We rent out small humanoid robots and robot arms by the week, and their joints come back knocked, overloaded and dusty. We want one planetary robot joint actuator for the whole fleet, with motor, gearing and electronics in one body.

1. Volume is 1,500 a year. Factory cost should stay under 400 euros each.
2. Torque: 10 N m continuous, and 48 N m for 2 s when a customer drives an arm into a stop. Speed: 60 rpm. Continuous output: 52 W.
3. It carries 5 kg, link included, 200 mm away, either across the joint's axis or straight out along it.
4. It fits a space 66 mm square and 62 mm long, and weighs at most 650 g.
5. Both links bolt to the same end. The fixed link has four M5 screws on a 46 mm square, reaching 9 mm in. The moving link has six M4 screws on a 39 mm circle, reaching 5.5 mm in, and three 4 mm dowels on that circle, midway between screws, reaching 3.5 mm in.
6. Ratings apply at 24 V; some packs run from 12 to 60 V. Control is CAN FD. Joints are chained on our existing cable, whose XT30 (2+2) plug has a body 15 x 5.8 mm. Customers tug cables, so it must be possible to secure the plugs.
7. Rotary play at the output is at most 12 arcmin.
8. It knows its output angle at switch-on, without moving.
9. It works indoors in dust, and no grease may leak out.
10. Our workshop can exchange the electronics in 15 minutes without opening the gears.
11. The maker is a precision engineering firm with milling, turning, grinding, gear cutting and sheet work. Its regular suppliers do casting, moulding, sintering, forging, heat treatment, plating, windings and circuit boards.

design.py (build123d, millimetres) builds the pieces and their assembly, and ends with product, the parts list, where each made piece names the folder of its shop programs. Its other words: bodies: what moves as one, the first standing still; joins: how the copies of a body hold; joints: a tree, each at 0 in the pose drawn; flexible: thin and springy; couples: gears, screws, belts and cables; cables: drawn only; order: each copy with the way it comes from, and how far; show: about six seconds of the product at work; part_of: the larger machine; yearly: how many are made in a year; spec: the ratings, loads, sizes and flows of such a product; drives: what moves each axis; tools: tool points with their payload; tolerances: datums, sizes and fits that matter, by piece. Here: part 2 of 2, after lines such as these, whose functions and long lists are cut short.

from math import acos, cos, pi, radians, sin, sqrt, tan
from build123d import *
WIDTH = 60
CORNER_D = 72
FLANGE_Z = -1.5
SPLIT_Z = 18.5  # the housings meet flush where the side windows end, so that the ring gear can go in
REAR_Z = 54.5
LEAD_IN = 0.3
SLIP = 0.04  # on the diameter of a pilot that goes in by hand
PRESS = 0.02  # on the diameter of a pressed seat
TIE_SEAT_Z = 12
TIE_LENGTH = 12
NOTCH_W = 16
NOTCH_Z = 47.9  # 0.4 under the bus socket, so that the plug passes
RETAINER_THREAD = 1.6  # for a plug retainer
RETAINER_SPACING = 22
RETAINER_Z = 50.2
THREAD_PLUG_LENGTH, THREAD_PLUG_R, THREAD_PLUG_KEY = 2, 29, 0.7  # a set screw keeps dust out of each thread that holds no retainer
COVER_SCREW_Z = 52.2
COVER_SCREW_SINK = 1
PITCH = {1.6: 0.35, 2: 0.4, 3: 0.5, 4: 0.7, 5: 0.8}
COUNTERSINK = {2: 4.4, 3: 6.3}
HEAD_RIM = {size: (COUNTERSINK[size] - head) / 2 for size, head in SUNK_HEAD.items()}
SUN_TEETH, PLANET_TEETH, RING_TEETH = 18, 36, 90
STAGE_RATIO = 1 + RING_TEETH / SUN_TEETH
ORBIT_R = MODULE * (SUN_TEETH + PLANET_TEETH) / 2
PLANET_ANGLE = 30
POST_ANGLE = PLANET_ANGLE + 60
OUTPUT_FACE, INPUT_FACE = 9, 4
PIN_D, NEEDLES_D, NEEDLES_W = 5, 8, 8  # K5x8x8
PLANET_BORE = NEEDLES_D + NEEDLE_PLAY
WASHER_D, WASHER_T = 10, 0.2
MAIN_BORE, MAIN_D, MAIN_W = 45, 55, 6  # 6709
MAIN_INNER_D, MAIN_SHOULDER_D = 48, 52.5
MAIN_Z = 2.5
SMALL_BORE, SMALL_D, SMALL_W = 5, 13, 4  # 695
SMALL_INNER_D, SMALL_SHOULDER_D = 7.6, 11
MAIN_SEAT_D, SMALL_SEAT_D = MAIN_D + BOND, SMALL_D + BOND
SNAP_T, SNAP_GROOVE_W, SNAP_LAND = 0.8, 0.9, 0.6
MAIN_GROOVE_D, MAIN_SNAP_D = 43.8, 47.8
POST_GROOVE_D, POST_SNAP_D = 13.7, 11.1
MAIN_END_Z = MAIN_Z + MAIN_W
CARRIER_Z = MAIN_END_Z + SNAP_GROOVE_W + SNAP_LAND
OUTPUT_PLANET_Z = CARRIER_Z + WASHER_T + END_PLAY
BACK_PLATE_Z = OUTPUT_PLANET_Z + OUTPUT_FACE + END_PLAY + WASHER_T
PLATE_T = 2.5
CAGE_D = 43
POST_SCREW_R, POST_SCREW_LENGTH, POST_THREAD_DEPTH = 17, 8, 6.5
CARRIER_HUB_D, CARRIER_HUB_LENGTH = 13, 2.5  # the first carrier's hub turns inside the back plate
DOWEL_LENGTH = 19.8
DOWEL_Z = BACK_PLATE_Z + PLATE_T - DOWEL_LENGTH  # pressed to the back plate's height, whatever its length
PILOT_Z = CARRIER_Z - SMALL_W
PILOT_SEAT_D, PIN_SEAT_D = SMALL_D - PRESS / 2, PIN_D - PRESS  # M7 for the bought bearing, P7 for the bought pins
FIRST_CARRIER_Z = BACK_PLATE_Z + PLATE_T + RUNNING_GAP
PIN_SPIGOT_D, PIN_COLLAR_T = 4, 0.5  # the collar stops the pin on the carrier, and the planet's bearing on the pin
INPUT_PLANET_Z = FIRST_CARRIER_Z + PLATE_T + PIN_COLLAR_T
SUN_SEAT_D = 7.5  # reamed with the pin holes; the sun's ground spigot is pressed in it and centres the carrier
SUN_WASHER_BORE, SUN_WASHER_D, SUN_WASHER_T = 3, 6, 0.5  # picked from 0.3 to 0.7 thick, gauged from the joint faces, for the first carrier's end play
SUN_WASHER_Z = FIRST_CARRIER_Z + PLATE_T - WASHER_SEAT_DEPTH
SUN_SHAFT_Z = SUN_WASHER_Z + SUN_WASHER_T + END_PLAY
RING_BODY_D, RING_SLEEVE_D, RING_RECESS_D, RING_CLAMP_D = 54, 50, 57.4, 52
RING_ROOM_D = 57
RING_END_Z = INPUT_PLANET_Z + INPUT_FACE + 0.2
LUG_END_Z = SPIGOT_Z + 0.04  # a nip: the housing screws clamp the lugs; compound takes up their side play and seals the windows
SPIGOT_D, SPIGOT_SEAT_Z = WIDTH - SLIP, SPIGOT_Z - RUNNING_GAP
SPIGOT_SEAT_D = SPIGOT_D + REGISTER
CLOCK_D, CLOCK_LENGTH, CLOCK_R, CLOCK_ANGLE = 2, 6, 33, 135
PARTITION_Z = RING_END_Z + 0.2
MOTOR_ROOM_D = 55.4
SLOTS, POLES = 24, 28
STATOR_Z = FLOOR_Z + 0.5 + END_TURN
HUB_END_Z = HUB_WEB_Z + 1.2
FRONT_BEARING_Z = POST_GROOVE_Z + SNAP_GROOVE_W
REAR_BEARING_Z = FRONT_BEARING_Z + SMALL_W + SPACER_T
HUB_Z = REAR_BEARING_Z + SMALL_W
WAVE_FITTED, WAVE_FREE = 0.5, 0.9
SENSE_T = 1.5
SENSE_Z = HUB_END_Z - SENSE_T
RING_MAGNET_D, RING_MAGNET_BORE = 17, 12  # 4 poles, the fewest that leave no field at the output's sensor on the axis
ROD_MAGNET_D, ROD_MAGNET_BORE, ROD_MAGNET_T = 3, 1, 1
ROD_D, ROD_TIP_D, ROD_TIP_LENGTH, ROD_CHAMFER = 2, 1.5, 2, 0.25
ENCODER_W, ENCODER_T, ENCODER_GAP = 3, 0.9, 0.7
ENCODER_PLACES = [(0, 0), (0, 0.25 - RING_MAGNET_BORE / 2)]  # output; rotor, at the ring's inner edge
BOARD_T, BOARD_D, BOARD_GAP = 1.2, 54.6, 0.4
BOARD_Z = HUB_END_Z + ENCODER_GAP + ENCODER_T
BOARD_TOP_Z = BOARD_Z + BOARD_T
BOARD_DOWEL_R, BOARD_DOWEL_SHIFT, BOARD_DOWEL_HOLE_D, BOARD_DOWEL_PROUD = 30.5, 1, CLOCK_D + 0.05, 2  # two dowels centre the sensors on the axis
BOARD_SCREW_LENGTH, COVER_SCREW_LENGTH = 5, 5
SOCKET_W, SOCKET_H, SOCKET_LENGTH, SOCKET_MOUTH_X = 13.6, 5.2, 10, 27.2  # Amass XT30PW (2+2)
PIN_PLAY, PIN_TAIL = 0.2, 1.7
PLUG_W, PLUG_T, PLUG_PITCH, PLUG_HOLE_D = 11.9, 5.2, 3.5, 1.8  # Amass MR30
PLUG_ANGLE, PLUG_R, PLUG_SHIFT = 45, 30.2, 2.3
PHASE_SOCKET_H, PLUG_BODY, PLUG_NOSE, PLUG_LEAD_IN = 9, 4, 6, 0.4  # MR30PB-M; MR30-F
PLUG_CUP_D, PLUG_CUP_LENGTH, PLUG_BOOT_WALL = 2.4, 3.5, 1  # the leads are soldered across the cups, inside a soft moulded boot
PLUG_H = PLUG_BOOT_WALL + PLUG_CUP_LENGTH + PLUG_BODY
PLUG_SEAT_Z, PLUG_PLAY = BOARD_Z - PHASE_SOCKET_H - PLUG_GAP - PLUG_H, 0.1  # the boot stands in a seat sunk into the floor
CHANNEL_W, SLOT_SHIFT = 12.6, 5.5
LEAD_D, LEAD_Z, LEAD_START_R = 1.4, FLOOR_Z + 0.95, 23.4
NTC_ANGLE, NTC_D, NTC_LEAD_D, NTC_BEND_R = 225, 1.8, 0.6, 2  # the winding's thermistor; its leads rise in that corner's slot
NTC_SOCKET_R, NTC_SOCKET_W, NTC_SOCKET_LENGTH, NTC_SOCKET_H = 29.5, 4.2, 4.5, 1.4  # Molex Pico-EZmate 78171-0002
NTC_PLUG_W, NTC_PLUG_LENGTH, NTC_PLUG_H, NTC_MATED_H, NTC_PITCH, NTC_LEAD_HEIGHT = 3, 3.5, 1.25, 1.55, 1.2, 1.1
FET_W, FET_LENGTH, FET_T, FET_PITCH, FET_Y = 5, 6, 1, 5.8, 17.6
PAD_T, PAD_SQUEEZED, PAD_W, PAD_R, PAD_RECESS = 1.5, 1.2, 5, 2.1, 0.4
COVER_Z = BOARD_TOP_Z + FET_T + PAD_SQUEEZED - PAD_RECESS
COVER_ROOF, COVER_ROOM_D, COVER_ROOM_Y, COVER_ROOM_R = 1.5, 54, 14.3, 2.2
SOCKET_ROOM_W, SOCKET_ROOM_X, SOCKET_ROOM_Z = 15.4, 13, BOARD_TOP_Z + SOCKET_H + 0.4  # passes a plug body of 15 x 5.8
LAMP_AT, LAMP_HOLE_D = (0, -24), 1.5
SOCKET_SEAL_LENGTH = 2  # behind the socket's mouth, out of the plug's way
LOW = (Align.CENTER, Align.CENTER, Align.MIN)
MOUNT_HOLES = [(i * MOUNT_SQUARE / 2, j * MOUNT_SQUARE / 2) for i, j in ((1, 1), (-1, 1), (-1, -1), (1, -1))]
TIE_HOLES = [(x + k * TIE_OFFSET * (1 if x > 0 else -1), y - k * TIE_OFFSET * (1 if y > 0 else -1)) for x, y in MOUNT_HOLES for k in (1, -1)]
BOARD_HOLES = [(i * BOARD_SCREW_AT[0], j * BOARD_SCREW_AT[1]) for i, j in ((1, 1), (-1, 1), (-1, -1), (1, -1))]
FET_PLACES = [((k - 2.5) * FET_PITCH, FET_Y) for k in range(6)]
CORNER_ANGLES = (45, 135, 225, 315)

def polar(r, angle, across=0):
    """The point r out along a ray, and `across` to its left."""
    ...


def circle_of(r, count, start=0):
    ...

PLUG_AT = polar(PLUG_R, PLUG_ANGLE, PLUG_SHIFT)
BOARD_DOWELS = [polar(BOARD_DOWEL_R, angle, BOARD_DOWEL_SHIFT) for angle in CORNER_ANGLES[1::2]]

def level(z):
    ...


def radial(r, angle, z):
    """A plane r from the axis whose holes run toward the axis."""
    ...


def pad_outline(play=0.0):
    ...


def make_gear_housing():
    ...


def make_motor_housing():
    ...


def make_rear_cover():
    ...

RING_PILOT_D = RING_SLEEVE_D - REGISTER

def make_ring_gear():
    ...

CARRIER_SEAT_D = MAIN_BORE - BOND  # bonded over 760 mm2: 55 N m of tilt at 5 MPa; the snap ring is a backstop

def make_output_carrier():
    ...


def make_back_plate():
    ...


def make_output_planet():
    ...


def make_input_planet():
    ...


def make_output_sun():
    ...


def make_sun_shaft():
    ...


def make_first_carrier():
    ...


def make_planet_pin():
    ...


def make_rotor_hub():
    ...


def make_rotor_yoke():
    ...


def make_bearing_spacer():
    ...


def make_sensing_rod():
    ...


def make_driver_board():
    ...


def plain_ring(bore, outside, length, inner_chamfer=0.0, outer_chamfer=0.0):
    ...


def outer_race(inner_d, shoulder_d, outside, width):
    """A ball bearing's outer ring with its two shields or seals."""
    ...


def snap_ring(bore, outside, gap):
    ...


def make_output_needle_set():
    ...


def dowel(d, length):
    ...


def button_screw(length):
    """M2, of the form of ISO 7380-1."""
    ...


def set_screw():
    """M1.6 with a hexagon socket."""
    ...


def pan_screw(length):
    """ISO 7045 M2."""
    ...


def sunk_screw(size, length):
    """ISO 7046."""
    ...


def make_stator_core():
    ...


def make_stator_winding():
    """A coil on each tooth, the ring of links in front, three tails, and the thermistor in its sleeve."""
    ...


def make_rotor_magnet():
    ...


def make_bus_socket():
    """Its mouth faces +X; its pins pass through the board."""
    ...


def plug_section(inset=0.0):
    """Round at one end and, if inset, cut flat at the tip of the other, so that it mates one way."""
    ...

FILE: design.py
def make_phase_plug():
    """Boot, body and nose; the leads come from -X through the boot to the cups."""
    with BuildPart() as plug:
        extrude(plug_section(), PLUG_H)
        extrude(plug_section(0.7), PLUG_H + PLUG_NOSE)
        ends = plug.edges().group_by(Axis.Z)
        chamfer(ends[0] + ends[-1], PLUG_LEAD_IN)
        with Locations(level(PLUG_H + PLUG_NOSE)), GridLocations(0, PLUG_PITCH, 1, 3):
            Hole((PLUG_HOLE_D - PIN_PLAY) / 2, PLUG_NOSE)
        with BuildSketch(Plane.YZ.offset(-PLUG_CUP_D / 2)), Locations((0, LEAD_Z - PLUG_SEAT_Z)), GridLocations(PLUG_PITCH, 0, 3, 1):
            Circle(LEAD_D / 2)
        extrude(amount=-PLUG_T, mode=Mode.SUBTRACT)
    return plug.part


def make_phase_socket():
    with BuildPart() as socket:
        extrude(plug_section(), PHASE_SOCKET_H)
        extrude(plug_section(0.65), PLUG_NOSE + 0.2, mode=Mode.SUBTRACT)
        loft([plug_section(0.65 - LEAD_IN), level(LEAD_IN) * plug_section(0.65)], ruled=True, mode=Mode.SUBTRACT)
        with Locations(level(0.6)), GridLocations(0, PLUG_PITCH, 1, 3):
            Cylinder((PLUG_HOLE_D - PIN_PLAY) / 2, PHASE_SOCKET_H - 0.6 + PIN_TAIL + 0.3, align=LOW)
    return socket.part


def make_thermistor_socket():
    """The plug is pushed in from above; its leads leave toward +Y."""
    with BuildPart() as socket:
        Box(NTC_SOCKET_W, NTC_SOCKET_LENGTH, NTC_SOCKET_H, align=LOW)
        with Locations(level(NTC_MATED_H - NTC_PLUG_H)):
            Box(NTC_PLUG_W - PRESS, NTC_PLUG_LENGTH - PRESS, NTC_PLUG_H, align=LOW, mode=Mode.SUBTRACT)
        with Locations(level(NTC_LEAD_HEIGHT - NTC_LEAD_D / 2 - 0.1)):
            Box(NTC_PITCH + NTC_LEAD_D + 0.2, NTC_SOCKET_LENGTH, NTC_SOCKET_H, align=(Align.CENTER, Align.MIN, Align.MIN), mode=Mode.SUBTRACT)
    return socket.part


def make_gap_pad():
    with BuildPart() as pad:
        extrude(pad_outline(), PAD_T)
    return pad.part


def make_socket_seal():
    """A soft frame round a bus socket, as squeezed, with a lip that fills the gap at the board's edge."""
    behind = (Align.MAX, Align.CENTER, Align.MIN)
    with BuildPart() as seal:
        with Locations((SOCKET_MOUTH_X, 0, NOTCH_Z - BOARD_Z)):
            Box(SOCKET_SEAL_LENGTH, NOTCH_W, COVER_Z - NOTCH_Z, align=behind)
            Box(SOCKET_SEAL_LENGTH, SOCKET_ROOM_W, SOCKET_ROOM_Z - NOTCH_Z, align=behind)
            Box(SOCKET_SEAL_LENGTH, SOCKET_W, BOARD_TOP_Z + SOCKET_H - NOTCH_Z, align=behind, mode=Mode.SUBTRACT)
        with BuildSketch():
            Circle(MOTOR_ROOM_D / 2)
            Rectangle(CORNER_D / 2, NOTCH_W, align=(Align.MIN, Align.CENTER), mode=Mode.INTERSECT)
        extrude(amount=NOTCH_Z - BOARD_Z)
        Cylinder(BOARD_D / 2, BOARD_T, align=LOW, mode=Mode.SUBTRACT)
    return seal.part


def block(x, y, z):
    with BuildPart() as part:
        Box(x, y, z, align=LOW)
    return part.part


if __name__ == "__main__":
    def at(z, place=(0, 0), turn=0):
        """On the actuator's axis, which runs along +Y at half its width above the floor."""
        return Location((0, 0, WIDTH / 2), (-90, 0, 0)) * Location((*place, z), (0, 0, turn))

    over = Rot(180, 0, 0)
    orbit = [(polar(ORBIT_R, PLANET_ANGLE + 120 * k), PLANET_ANGLE + 120 * k) for k in range(3)]
    output_planet, input_planet, planet_pin = make_output_planet(), make_input_planet(), make_planet_pin()
    output_needles = make_output_needle_set()
    washer, planet_dowel = plain_ring(PIN_D + 0.1, WASHER_D, WASHER_T), dowel(PIN_D, DOWEL_LENGTH)
    small_inner, small_outer = plain_ring(SMALL_BORE, SMALL_INNER_D, SMALL_W, LEAD_IN), outer_race(SMALL_INNER_D, SMALL_SHOULDER_D, SMALL_D, SMALL_W)
    tie_screw, board_screw = button_screw(TIE_LENGTH), pan_screw(BOARD_SCREW_LENGTH)
    plate_screw, cover_screw = sunk_screw(3, POST_SCREW_LENGTH), sunk_screw(2, COVER_SCREW_LENGTH)
    magnet, bus_socket = make_rotor_magnet(), make_bus_socket()
    socket_seal, thread_plug = make_socket_seal(), set_screw()
    mosfet, encoder = block(FET_W, FET_LENGTH, FET_T), block(ENCODER_W, ENCODER_W, ENCODER_T)
    housing_dowel, ntc_place = dowel(CLOCK_D, CLOCK_LENGTH), polar(NTC_SOCKET_R, NTC_ANGLE)
    dowel_places = [at(SPLIT_Z - CLOCK_LENGTH / 2, polar(CLOCK_R, CLOCK_ANGLE))] + [at(BOARD_Z + BOARD_DOWEL_PROUD - CLOCK_LENGTH, p) for p in BOARD_DOWELS]
    washer_stations = (CARRIER_Z, BACK_PLATE_Z - WASHER_T)
    bearing_places = [at(z) for z in (PILOT_Z, FRONT_BEARING_Z, REAR_BEARING_Z)] + [at(INPUT_PLANET_Z, p) for p, _ in orbit]

    assembly = Compound(children=[
        at(0) * make_gear_housing(),  # Gear housing-1
        at(0) * make_motor_housing(),  # Motor housing-1
        at(COVER_Z) * make_rear_cover(),  # Rear cover-1
        at(0) * make_ring_gear(),  # Ring gear-1
        *[place * housing_dowel for place in dowel_places],  # Housing dowel
        *[at(TIE_SEAT_Z, p) * over * tie_screw for p in TIE_HOLES],  # Housing screw
        *[at(0) * radial(CORNER_D / 2 - COVER_SCREW_SINK + HEAD_RIM[2], a, COVER_SCREW_Z).location * cover_screw for a in CORNER_ANGLES],  # Cover screw
        at(0) * make_output_carrier(),  # Output carrier-1
        at(MAIN_Z) * plain_ring(MAIN_BORE, MAIN_INNER_D, MAIN_W, LEAD_IN),  # Output bearing inner ring-1
        at(MAIN_Z) * outer_race(MAIN_INNER_D, MAIN_SHOULDER_D, MAIN_D, MAIN_W),  # Output bearing outer ring-1
        at(MAIN_END_Z) * snap_ring(MAIN_GROOVE_D, MAIN_SNAP_D, 2),  # Carrier snap ring-1
        *[at(DOWEL_Z, p) * planet_dowel for p, _ in orbit],  # Planet dowel
        *[at(OUTPUT_PLANET_Z, p, a) * output_planet for p, a in orbit],  # Output planet
        *[at(OUTPUT_PLANET_Z + (OUTPUT_FACE - NEEDLES_W) / 2, p) * output_needles for p, _ in orbit],  # Output needle set
        *[at(z, p) * washer for z in washer_stations for p, _ in orbit],  # Thrust washer
        at(BACK_PLATE_Z) * make_back_plate(),  # Back plate-1
        *[at(BACK_PLATE_Z + PLATE_T, p) * plate_screw for p in circle_of(POST_SCREW_R, 3, POST_ANGLE)],  # Plate screw
        at(PILOT_Z) * make_output_sun(),  # Output sun-1
        at(FIRST_CARRIER_Z) * make_first_carrier(),  # First carrier-1
        *[at(FIRST_CARRIER_Z, p) * planet_pin for p, _ in orbit],  # Planet pin
        *[at(INPUT_PLANET_Z, p, a) * input_planet for p, a in orbit],  # Input planet
        at(SUN_WASHER_Z) * plain_ring(SUN_WASHER_BORE, SUN_WASHER_D, SUN_WASHER_T),  # Sun washer-1
        at(SUN_SHAFT_Z) * make_sun_shaft(),  # Sun shaft-1
        *[place * small_inner for place in bearing_places],  # Shaft bearing inner ring
        *[place * small_outer for place in bearing_places],  # Shaft bearing outer ring
        at(FRONT_BEARING_Z + SMALL_W) * make_bearing_spacer(),  # Bearing spacer-1
        at(FRONT_BEARING_Z - SNAP_T) * snap_ring(POST_SNAP_D, POST_GROOVE_D, 4),  # Post snap ring-1
        at(FRONT_BEARING_Z - WAVE_FITTED) * plain_ring(SMALL_BORE + 0.1, SMALL_INNER_D, WAVE_FITTED),  # Wave washer-1
        at(STATOR_Z) * make_stator_core(),  # Stator core-1
        at(STATOR_Z) * make_stator_winding(),  # Stator winding-1
        at(HUB_Z) * make_rotor_hub(),  # Rotor hub-1
        at(STATOR_Z) * make_rotor_yoke(),  # Rotor yoke-1
        *[at(STATOR_Z, turn=k * 360 / POLES) * magnet for k in range(POLES)],  # Rotor magnet
        at(SENSE_Z) * plain_ring(RING_MAGNET_BORE, RING_MAGNET_D, SENSE_T),  # Rotor encoder magnet-1
        at(FLANGE_Z) * make_sensing_rod(),  # Sensing rod-1
        at(HUB_END_Z - ROD_MAGNET_T) * plain_ring(ROD_MAGNET_BORE, ROD_MAGNET_D, ROD_MAGNET_T),  # Output encoder magnet-1
        at(BOARD_Z) * make_driver_board(),  # Driver board-1
        *[at(BOARD_TOP_Z, p) * board_screw for p in BOARD_HOLES],  # Board screw
        *[at(BOARD_TOP_Z, polar(SOCKET_MOUTH_X, a), a) * bus_socket for a in (0, 180)],  # Bus socket
        *[at(BOARD_Z, turn=a) * socket_seal for a in (0, 180)],  # Socket seal
        at(PLUG_SEAT_Z, PLUG_AT, PLUG_ANGLE) * make_phase_plug(),  # Phase plug-1
        at(BOARD_Z - PHASE_SOCKET_H, PLUG_AT, PLUG_ANGLE) * make_phase_socket(),  # Phase socket-1
        at(BOARD_TOP_Z, ntc_place, NTC_ANGLE) * make_thermistor_socket(),  # Thermistor socket-1
        at(BOARD_TOP_Z + NTC_MATED_H - NTC_PLUG_H, ntc_place, NTC_ANGLE) * block(NTC_PLUG_W, NTC_PLUG_LENGTH, NTC_PLUG_H),  # Thermistor plug-1
        *[at(BOARD_TOP_Z, p) * mosfet for p in FET_PLACES],  # MOSFET
        *[at(BOARD_Z - ENCODER_T, p) * encoder for p in ENCODER_PLACES],  # Encoder chip
        at(BOARD_TOP_Z + FET_T) * make_gap_pad(),  # Gap pad-1
        at(REAR_Z - COVER_ROOF, LAMP_AT) * dowel(LAMP_HOLE_D - SLIP, COVER_ROOF),  # Lamp window-1
        *[at(0) * radial(THREAD_PLUG_R, a, RETAINER_Z).location * Pos(0, k * RETAINER_SPACING / 2, 0) * thread_plug for a in (0, 180) for k in (-1, 1)],  # Thread plug
    ])


def copies(name, *numbers):
    return [f"{name}-{k}" for k in numbers]


def world(x, y, z):
    """A point of the actuator's own frame in the product's."""
    return [x, z, WIDTH / 2 - y]


def made(folder, material, finish):
    return {"folder": folder, "material": material, "finish": finish}


def sunk_thread(size, length):
    return [{"male": True, "d": size, "pitch": PITCH[size], "from": [0, 0, (size - COUNTERSINK[size]) / 2], "to": [0, 0, -length]}]


def round_feature(d, z, size, position=None, place=(0, 0)):
    """A seat that is held closer than the general tolerance: its ISO band, and the diameter of its axis's zone."""
    return {"at": [*place, z], "d": d, "size": size, **({"position": position} if position else {})}


def put(names, way, travel):
    return {"put": names, "from": way, "travel": travel}


def outward(angle):
    return [cos(radians(angle)), 0, -sin(radians(angle))]


def phase_lead(k):
    """Straight from the winding's tail, in front of the rotor, into the plug's boot."""
    return [["frame", world(*polar(r, PLUG_ANGLE, PLUG_SHIFT + k * PLUG_PITCH), LEAD_Z), outward(PLUG_ANGLE)] for r in (LEAD_START_R, PLUG_R - PLUG_CUP_D / 2)]


def thermistor_lead(k):
    """In front of the rotor, up the corner slot, and over the board's cut ear to the plug."""
    r, across, low, high = NTC_SOCKET_R + k * NTC_PITCH / 2, SLOT_SHIFT + k * NTC_LEAD_D * 2 / 3, LEAD_Z + 0.1, BOARD_TOP_Z + NTC_LEAD_HEIGHT
    out, aside = outward(NTC_ANGLE), outward(NTC_ANGLE - 90)
    way = [(LEAD_START_R, across, low, out), (r - NTC_BEND_R, across, low, out), (r, across, low + NTC_BEND_R, REAR),
           (r, across, high - NTC_BEND_R, REAR), (r, across - NTC_BEND_R, high, aside), (r, NTC_PLUG_LENGTH / 2, high, aside)]
    return [["frame", world(*polar(r, NTC_ANGLE, across), z), heading] for r, across, z, heading in way]


THREE = (1, 2, 3)
FRONT, REAR = [0, -1, 0], [0, 1, 0]
AXIS = {"at": world(0, 0, 0), "axis": REAR}
PLANET_AXES = [{"at": world(*p, 0), "axis": REAR} for p in circle_of(ORBIT_R, 3, PLANET_ANGLE)]
MAGNETS = copies("Rotor magnet", *range(1, POLES + 1))
MOSFETS = copies("MOSFET", *range(1, 7))
MAIN_BEARING = "thin-section deep groove ball bearing 6709-2RS C2, 45 x 55 x 6, contact seals"
STATOR = "wound frameless motor stator 48 x 9, 24 slots, three phases, 24 V, 3.5 A rated, 23 A peak, with a 10k NTC in the winding"

product = {
    "name": "Planetary robot joint actuator 60 x 60 x 56, 36:1",
    "yearly": 1500,
    "part_of": "humanoid robot or robot arm",
    "pieces": {
        "Gear housing": made("gear_housing", "aluminium 6061-T6", "aluminium"),
        "Motor housing": made("motor_housing", "aluminium 6061-T6", "aluminium"),
        "Rear cover": made("rear_cover", "aluminium 6061-T6", "#141414 anodised aluminium"),
        "Ring gear": made("ring_gear", "alloy steel 42CrMo4", "zinc steel"),
        "Output carrier": made("output_carrier", "aluminium 7075-T6", "aluminium"),
        "Back plate": made("back_plate", "aluminium 7075-T6", "aluminium"),
        "Output planet": made("output_planet", "case-hardening steel 16MnCr5", "steel"),
        "Output sun": made("output_sun", "case-hardening steel 16MnCr5", "steel"),
        "First carrier": made("first_carrier", "alloy steel 42CrMo4", "steel"),
        "Planet pin": made("planet_pin", "bearing steel 100Cr6", "steel"),
        "Input planet": made("input_planet", "case-hardening steel 16MnCr5", "steel"),
        "Sun shaft": made("sun_shaft", "case-hardening steel 16MnCr5", "steel"),
        "Bearing spacer": made("bearing_spacer", "free-cutting steel 11SMnPb30", "steel"),
        "Rotor hub": made("rotor_hub", "aluminium 7075-T6", "aluminium"),
        "Rotor yoke": made("rotor_yoke", "mild steel S235", "nickel"),
        "Sensing rod": made("sensing_rod", "stainless steel 303", "stainless steel"),
        "Driver board": made("driver_board", "FR4", "green plastic"),
        "Housing dowel": {"bought": f"ISO2338 {CLOCK_D}x{CLOCK_LENGTH}"},
        "Housing screw": {"bought": f"button head hexagon socket screw M2x{TIE_LENGTH}, class 10.9", "material": "steel", "finish": "blackened steel",
                          "threads": [{"male": True, "d": 2, "pitch": PITCH[2], "from": [0, 0, 0], "to": [0, 0, -TIE_LENGTH]}]},
        "Board screw": {"bought": f"ISO7045 M2x{BOARD_SCREW_LENGTH}"},
        "Cover screw": {"bought": f"countersunk cross-recess screw ISO 7046 M2x{COVER_SCREW_LENGTH}", "material": "stainless steel", "finish": "stainless steel", "threads": sunk_thread(2, COVER_SCREW_LENGTH)},
        "Plate screw": {"bought": f"countersunk cross-recess screw ISO 7046 M3x{POST_SCREW_LENGTH}", "material": "steel", "finish": "blackened steel", "threads": sunk_thread(3, POST_SCREW_LENGTH)},
        "Output bearing inner ring": {"bought": MAIN_BEARING, "material": "bearing steel", "finish": "steel", "grams": 9},
        "Output bearing outer ring": {"bought": MAIN_BEARING, "material": "bearing steel", "finish": "steel", "grams": 16},
        # Six of one size: the output sun's pilot, two for the rotor, one in each input planet
        "Shaft bearing inner ring": {"bought": "BEARING 695"},
        "Shaft bearing outer ring": {"bought": "BEARING 695"},
        "Carrier snap ring": {"bought": "flat-wire retaining ring for a 45 shaft, light series, 0.8 thick", "material": "spring steel", "finish": "blackened steel", "flexible": True},
        "Post snap ring": {"bought": "flat-wire snap ring for a 13 bore, 0.8 thick", "material": "spring steel", "finish": "blackened steel", "flexible": True},
        "Wave washer": {"bought": f"wave spring washer 5.1 x 7.6, free height {WAVE_FREE}, fitted {WAVE_FITTED}", "material": "spring steel", "finish": "blackened steel", "flexible": True},
        "Planet dowel": {"bought": f"hardened dowel pin {PIN_D} x {DOWEL_LENGTH} to DIN 5402-3 G2, diameter +0/-0.002, 60 HRC", "material": "bearing steel", "finish": "steel"},
        "Output needle set": {"bought": "needle roller bearing, cage assembly K5x8x8, needles +0/-0.002", "material": "bearing steel", "finish": "brass", "grams": 1},
        "Thrust washer": {"bought": "hardened shim washer DIN 988 5 x 10 x 0.2", "material": "hardened steel", "finish": "blackened steel"},
        "Sun washer": {"bought": "hardened shim washer DIN 988 3 x 6 x 0.5", "material": "hardened steel", "finish": "blackened steel"},
        "Stator core": {"bought": STATOR, "material": "silicon steel", "finish": "dark grey paint", "grams": 49},
        "Stator winding": {"bought": STATOR, "material": "copper", "finish": "copper", "grams": 33},
        "Rotor magnet": {"bought": "arc magnet NdFeB N45SH, 10.5 x 4.6 x 1.4", "material": "NdFeB", "finish": "nickel", "grams": 0.5},
        "Rotor encoder magnet": {"bought": "encoder ring magnet, bonded NdFeB 17 x 12 x 1.5, 4 poles on its face", "material": "NdFeB", "finish": "black plastic", "grams": 1},
        "Output encoder magnet": {"bought": "ring magnet NdFeB 3 x 1 x 1, diametric", "material": "NdFeB", "finish": "nickel", "grams": 0.05},
        "Bus socket": {"bought": "Amass XT30PW (2+2) power and CAN socket, 15 A, 30 A peak", "material": "PA6", "finish": "black plastic", "grams": 1.6},
        "Phase plug": {"bought": "Amass MR30-F three-pole plug with a moulded right-angle boot, on the stator's leads, 15 A, 30 A peak", "material": "PA6", "finish": "yellow plastic", "grams": 1.5},
        "Phase socket": {"bought": "Amass MR30PB-M three-pole board socket, 15 A, 30 A peak", "material": "PA6", "finish": "yellow plastic", "grams": 1.1},
        "Thermistor socket": {"bought": "Molex Pico-EZmate 78171-0002 two-pole board socket", "material": "PA6", "finish": "black plastic", "grams": 0.04},
        "Thermistor plug": {"bought": "Molex Pico-EZmate 78172-0002 two-pole keyed plug, on the stator's leads", "material": "PA6", "finish": "white plastic", "grams": 0.02},
        "MOSFET": {"bought": "MOSFET BSC035N10NS5, 100 V, 100 A", "material": "epoxy", "finish": "black plastic", "grams": 0.1},
        "Encoder chip": {"bought": "magnetic angle sensor MA732, 14 bits", "material": "epoxy", "finish": "black plastic", "grams": 0.03},
        "Gap pad": {"bought": "soft thermal gap pad 1.5 mm, 6 W/mK, Shore 00 30", "material": "silicone", "finish": "#7fa6c9 rubber", "grams": 0.5},
        "Socket seal": {"bought": "soft neoprene frame seal for the bus socket, moulded to the model and 0.1 oversize where it touches", "material": "neoprene", "finish": "black rubber", "grams": 0.05},
        "Lamp window": {"bought": f"frosted acrylic rod {LAMP_HOLE_D} x {COVER_ROOF}", "material": "acrylic", "finish": "white plastic", "grams": 0.003},
        "Thread plug": {"bought": f"hexagon socket set screw M{RETAINER_THREAD}x{THREAD_PLUG_LENGTH}", "material": "stainless steel", "finish": "stainless steel",
                        "threads": [{"male": True, "d": RETAINER_THREAD, "pitch": PITCH[RETAINER_THREAD], "from": [0, 0, 0], "to": [0, 0, -THREAD_PLUG_LENGTH]}]},
    },
    "bodies": {
        "frame": ["Gear housing-1"],
        "output": ["Output carrier-1", "Output bearing inner ring-1", "Carrier snap ring-1", "Back plate-1", "Sensing rod-1", "Output encoder magnet-1", "Shaft bearing outer ring-1",
                   *copies("Planet dowel", *THREE), *copies("Plate screw", *THREE), *copies("Thrust washer", *range(1, 7)), *copies("Output needle set", *THREE)],
        "first carrier": ["First carrier-1", "Output sun-1", "Shaft bearing inner ring-1", "Sun washer-1",
                          *copies("Planet pin", *THREE), *copies("Shaft bearing inner ring", 4, 5, 6)],
        "rotor": ["Sun shaft-1", "Rotor hub-1", "Rotor yoke-1", "Rotor encoder magnet-1", "Wave washer-1", *copies("Shaft bearing inner ring", 2, 3), *MAGNETS],
        **{f"output planet {k}": [f"Output planet-{k}"] for k in THREE},
        **{f"input planet {k}": [f"Input planet-{k}", f"Shaft bearing outer ring-{k + 3}"] for k in THREE},
    },
    # Glue on a round seat is retaining compound, on magnets and stator a 150 C epoxy, on the lamp window a clear one, on the socket seals a cyanoacrylate.
    # Every screw is set with threadlocker, the thread plugs with a weak one.
    # Grease: 3 g of synthetic EP gear grease, NLGI 1.5, on teeth, needles and washers; the ball bearings come greased. The output bearing's seals,
    #   the bonded ring gear with its pilot and the rotor bearings' shields close the gear chamber; the long, narrow gap round the rod vents it.
    "joins": [
        ["Output bearing outer ring-1", "Gear housing-1", "glue"],
        ["Output bearing inner ring-1", "Output carrier-1", "glue"],
        ["Ring gear-1", "Gear housing-1", "glue"],
        ["Carrier snap ring-1", "Output carrier-1", "snap"],
        ["Shaft bearing outer ring-1", "Output carrier-1", "press"],
        ["Sensing rod-1", "Output carrier-1", "press"],
        ["Output encoder magnet-1", "Sensing rod-1", "glue"],
        *[[f"Planet dowel-{k}", "Output carrier-1", "press"] for k in THREE],
        ["Output sun-1", "First carrier-1", "press"],
        *[[f"Planet pin-{k}", "First carrier-1", "press"] for k in THREE],
        *[[f"Shaft bearing inner ring-{k + 3}", f"Planet pin-{k}", "press"] for k in THREE],
        *[[f"Shaft bearing outer ring-{k + 3}", f"Input planet-{k}", "glue"] for k in THREE],
        *[[f"Housing dowel-{k}", "Motor housing-1", "press"] for k in THREE],  # m6 in H7, drawn at the nominal size and captive once housings and cover are on
        *[[f"Shaft bearing outer ring-{k}", "Motor housing-1", "glue"] for k in (2, 3)],
        ["Post snap ring-1", "Motor housing-1", "snap"],
        ["Stator core-1", "Motor housing-1", "glue"],
        ["Phase plug-1", "Motor housing-1", "glue"],  # by its soft boot, which lets the nose follow the board's socket
        ["Thermistor plug-1", "Thermistor socket-1", "press"],
        *[[f"Socket seal-{k}", f"Bus socket-{k}", "glue"] for k in (1, 2)],  # over its top and sides; the seal lifts out with the board
        ["Lamp window-1", "Rear cover-1", "glue"],
        ["Rotor hub-1", "Sun shaft-1", "press"],
        ["Rotor yoke-1", "Rotor hub-1", "glue"],
        *[[magnet, "Rotor yoke-1", "glue"] for magnet in MAGNETS],
        ["Rotor encoder magnet-1", "Rotor hub-1", "glue"],
        *[[part, "Driver board-1", "solder"] for part in ["Phase socket-1", "Thermistor socket-1", *copies("Bus socket", 1, 2), *copies("Encoder chip", 1, 2), *MOSFETS]],
    ],
    "joints": [
        {"name": "output", "type": "hinge", "on": "frame", "moves": "output", **AXIS},
        {"name": "first carrier", "type": "hinge", "on": "output", "moves": "first carrier", **AXIS},
        {"name": "rotor", "type": "hinge", "on": "frame", "moves": "rotor", **AXIS},
        *[{"name": f"output planet {k}", "type": "hinge", "on": "output", "moves": f"output planet {k}", **axis} for k, axis in zip(THREE, PLANET_AXES)],
        *[{"name": f"input planet {k}", "type": "hinge", "on": "first carrier", "moves": f"input planet {k}", **axis} for k, axis in zip(THREE, PLANET_AXES)],
    ],
    # Each ratio is counted on the body that carries the follower's hinge. The rotor drives, and each sun meshes with all three
    # of its planets; the train is listed from the output back, through one planet a stage
    "couples": [
        *[{"follows": f"output planet {k}", "drive": "output", "ratio": -RING_TEETH / PLANET_TEETH, "between": [f"Output planet-{k}", "Ring gear-1"]} for k in THREE],
        {"follows": "first carrier", "drive": "output planet 1", "ratio": -PLANET_TEETH / SUN_TEETH, "between": ["Output sun-1", "Output planet-1"]},
        *[{"follows": f"input planet {k}", "drive": "output", "ratio": -STAGE_RATIO * RING_TEETH / PLANET_TEETH, "between": [f"Input planet-{k}", "Ring gear-1"]} for k in THREE],
        {"follows": "rotor", "drive": "input planet 1", "ratio": -STAGE_RATIO * PLANET_TEETH / RING_TEETH, "between": ["Sun shaft-1", "Input planet-1"]},
    ],
    "drives": [{"joint": "output", "by": ["Stator core-1", "Rotor yoke-1"], "rated": 10, "peak": 48, "speed": 360, "brake": False}],
    # The rated 10 N m holds 5 kg at 200 mm on the host's link; the load is given at the flange
    "tools": [{"on": "Output carrier-1", "at": world(0, 0, FLANGE_Z), "payload_kg": 5}],
    # Rails: VBUS, 24 V (12 to 60), 3.5 A rated and 23 A peak, from either bus socket to the bridge, the converter and the other socket;
    #   VM, 30 mA, from VBUS through a pulse-proof resistor to the gate driver and its own 10 uF;
    #   +3V3, 0.2 A, from the board's step-down converter to controller, CAN transceiver, encoders, thermistors and lamp.
    # Surges: a diode holds VBUS under 97 V, and all parts on it bear 100; a second holds VM under the gate driver's 80.
    #   Above 63 V the controller shorts the phases, so that braking heats the winding and not the diode. Plug in with the supply off.
    # Motor: six MOSFETs, through phase socket and plug and the three thick leads below (AWG 18, PTFE).
    # Winding thermistor: through the two thin leads (AWG 30, PTFE, tacked in their slot) and its plug to the controller, which cuts the
    #   current at 120 C, and limits current squared x time to 2 s of the peak.
    # Encoders and the bridge's thermistor: on the board, read by its controller. The rotor's sensor reads within half a turn, seven of the
    #   motor's pole pairs; the output's tells which half, and may err 2.5 degrees. Each magnet's stray field at the other sensor is calibrated out.
    # There is no brake, fan or stop button: an emergency stop cuts VBUS outside, where the supply's fuse belongs too; that fuse is still missing.
    "cables": [*[{"d": LEAD_D, "finish": f"{colour} rubber", "through": phase_lead(k)} for k, colour in ((-1, "red"), (0, "yellow"), (1, "blue"))],
               *[{"d": NTC_LEAD_D, "finish": "white rubber", "through": thermistor_lead(k)} for k in (-1, 1)]],
    "order": [
        put(["Gear housing-1"], REAR, 0),
        {"group": "output unit", "steps": [
            {"put": ["Output carrier-1"]},
            put(["Sensing rod-1"], REAR, 25),  # oiled, and pressed by a collet just above its seat
            put(copies("Planet dowel", *THREE), REAR, 20),
            put(["Shaft bearing outer ring-1", "Shaft bearing inner ring-1"], REAR, 45),
            put(["Output bearing outer ring-1", "Output bearing inner ring-1"], REAR, 50),
            put(["Carrier snap ring-1"], REAR, 45),
            put(copies("Thrust washer", *THREE), REAR, 20),
            put(copies("Output needle set", *THREE), REAR, 20),  # packed with grease, as are the washers
            put(copies("Output planet", *THREE), REAR, 20),
            put(copies("Thrust washer", 4, 5, 6), REAR, 20),
            put(["Back plate-1"], REAR, 30),
            put(copies("Plate screw", *THREE), REAR, 15)]},
        put(["@output unit"], REAR, 25),
        put(["Ring gear-1"], REAR, 45),  # compound on its lugs and step, 2 g of grease in its teeth
        {"group": "input stage", "steps": [
            {"put": ["First carrier-1"]},
            put(["Output sun-1"], FRONT, 10),
            put(copies("Planet pin", *THREE), REAR, 10),
            *[step for k in THREE for step in (
                {"group": f"planet {k}", "steps": [{"put": [f"Input planet-{k}"]}, put([f"Shaft bearing outer ring-{k + 3}", f"Shaft bearing inner ring-{k + 3}"], REAR, 10)]},
                put([f"@planet {k}"], REAR, 10))]]},
        put(["@input stage"], REAR, 45),  # with the rest of the grease on sun and planets
        put(["Sun washer-1"], REAR, 25),  # grease holds it in its seat
        {"group": "motor unit", "steps": [
            {"put": ["Motor housing-1"]},
            put(["Housing dowel-1"], FRONT, 10),
            put(copies("Housing dowel", 2, 3), REAR, 15),
            put(["Shaft bearing outer ring-3", "Shaft bearing inner ring-3"], FRONT, 30),
            put(["Bearing spacer-1"], FRONT, 25),
            put(["Shaft bearing outer ring-2", "Shaft bearing inner ring-2"], FRONT, 25),
            put(["Post snap ring-1"], FRONT, 20),
            {"group": "shaft", "steps": [{"put": ["Sun shaft-1"]}, put(["Wave washer-1"], REAR, 20)]},
            put(["@shaft"], FRONT, 35),
            put(["Stator core-1", "Stator winding-1", "Phase plug-1"], REAR, 30),  # the stator comes wired to its plugs
            {"group": "rotor", "steps": [
                {"put": ["Rotor hub-1"]},
                put(["Rotor yoke-1"], FRONT, 10),
                put(MAGNETS, FRONT, 15),
                put(["Rotor encoder magnet-1"], REAR, 10)]},
            # A guide pin of the shaft's section, 20 long, stands in the shaft's bore: it centres and clocks the hub before the magnets
            # reach the stator. The fixture holds the shaft by its teeth and takes the press.
            put(["@rotor"], REAR, 25)]},
        put(["@motor unit"], REAR, 35),  # over the bare rod, with the rotor turning slowly until the sun meshes
        put(copies("Housing screw", *range(1, 9)), FRONT, 30),  # tightened while the ring gear's compound is wet, so that its sleeve centres it
        put(["Output encoder magnet-1"], REAR, 15),
        {"group": "driver", "steps": [
            {"put": ["Driver board-1"]},
            put(MOSFETS, REAR, 5),
            put(copies("Encoder chip", 1, 2), FRONT, 5),
            put(copies("Bus socket", 1, 2), REAR, 10),
            put(["Thermistor socket-1"], REAR, 5),
            put(["Phase socket-1"], FRONT, 10),
            *[put([f"Socket seal-{k}"], outward(a), 5) for k, a in ((1, 0), (2, 180))]]},
        put(["@driver"], REAR, 20),
        put(copies("Board screw", 1, 2, 3, 4), REAR, 15),
        put(["Thermistor plug-1"], REAR, 10),
        put(["Gap pad-1"], REAR, 10),
        {"group": "cover", "steps": [{"put": ["Rear cover-1"]}, put(["Lamp window-1"], REAR, 5)]},
        put(["@cover"], REAR, 10),
        *[put([f"Cover screw-{k}"], outward(a), 10) for k, a in enumerate(CORNER_ANGLES, 1)],
        *[put(copies("Thread plug", k, k + 1), outward(a), 10) for k, a in ((1, 0), (3, 180))],
    ],
    "show": [{"move": {"output": 120}, "seconds": 2}, {"move": {"output": -60}, "seconds": 2}, {"move": {"output": 300}, "seconds": 2.5}],

    # The seats that set the gears' centres: output bearing, spigot, the ring gear's sleeve, and each carrier's pins;
    #   the planets' raceways, which set the backlash with the teeth; and the sensing rod's seat
    "tolerances": {
        "Gear housing": {"datums": [[*MOUNT_HOLES[0], SPLIT_Z], [MAIN_SEAT_D / 2, 0, MAIN_Z + 1]], "features": [
            round_feature(MAIN_SEAT_D, MAIN_Z + 1, "H6"), round_feature(SPIGOT_SEAT_D, SPLIT_Z - 1, "H6", 0.015)]},
        "Motor housing": {"datums": [[*MOUNT_HOLES[0], SPLIT_Z], [*polar(SPIGOT_D / 2, 45), SPLIT_Z - 1]], "features": [
            round_feature(SPIGOT_D, SPLIT_Z - 1, "h7"), round_feature(RING_SLEEVE_D, PARTITION_Z - 1, "H6", 0.015)]},
        "Ring gear": {"datums": [[RING_ROOM_D / 2, 0, LUG_END_Z], [RING_PILOT_D / 2, 0, RING_END_Z - 1]], "features": [round_feature(RING_PILOT_D, RING_END_Z - 1, "h6")]},
        "Output carrier": {"datums": [[*polar(CAGE_D / 2 - 1, POST_ANGLE), BACK_PLATE_Z], [CARRIER_SEAT_D / 2, 0, MAIN_Z + 1]], "features": [
            round_feature(CARRIER_SEAT_D, MAIN_Z + 1, "h6"), round_feature(PILOT_SEAT_D, PILOT_Z + 1, "H7", 0.02), round_feature(ROD_D, MAIN_Z, "H6"),
            *[round_feature(PIN_SEAT_D, CARRIER_Z - 1, "H7", 0.02, p) for p in circle_of(ORBIT_R, 3, PLANET_ANGLE)]]},
        "Output planet": {"datums": [[WASHER_D / 2, 0, 0], [PLANET_BORE / 2, 0, OUTPUT_FACE / 2]], "features": [round_feature(PLANET_BORE, OUTPUT_FACE / 2, "JS5")]},
        "First carrier": {"datums": [[CARRIER_HUB_D / 2, 0, PLATE_T], [SUN_SEAT_D / 2, 0, PLATE_T - 1]], "features": [
            round_feature(SUN_SEAT_D, PLATE_T - 1, "H7"), *[round_feature(PIN_SPIGOT_D, PLATE_T - 1, "H7", 0.02, p) for p in circle_of(ORBIT_R, 3, PLANET_ANGLE)]]},
    },
    "spec": {
        "size": [WIDTH, REAR_Z - FLANGE_Z, WIDTH],
        "grams": 565,
        "volts": 24,
        "watts": 52,
        "mates": [["Output carrier-1", "PCD 39"], ["Output carrier-1", "M4"], ["Gear housing-1", "holes 46"], ["Gear housing-1", "M5"]],
        # Stall torque; and 5 kg on a link that stands 200 out from the flange
        "loads": [{"joint": "output", "newton_metres": 48}, {"on": "Output carrier-1", "newtons": 49, "way": [0, 0, -1], "at": world(0, 0, FLANGE_Z - 200)}],
    },
}
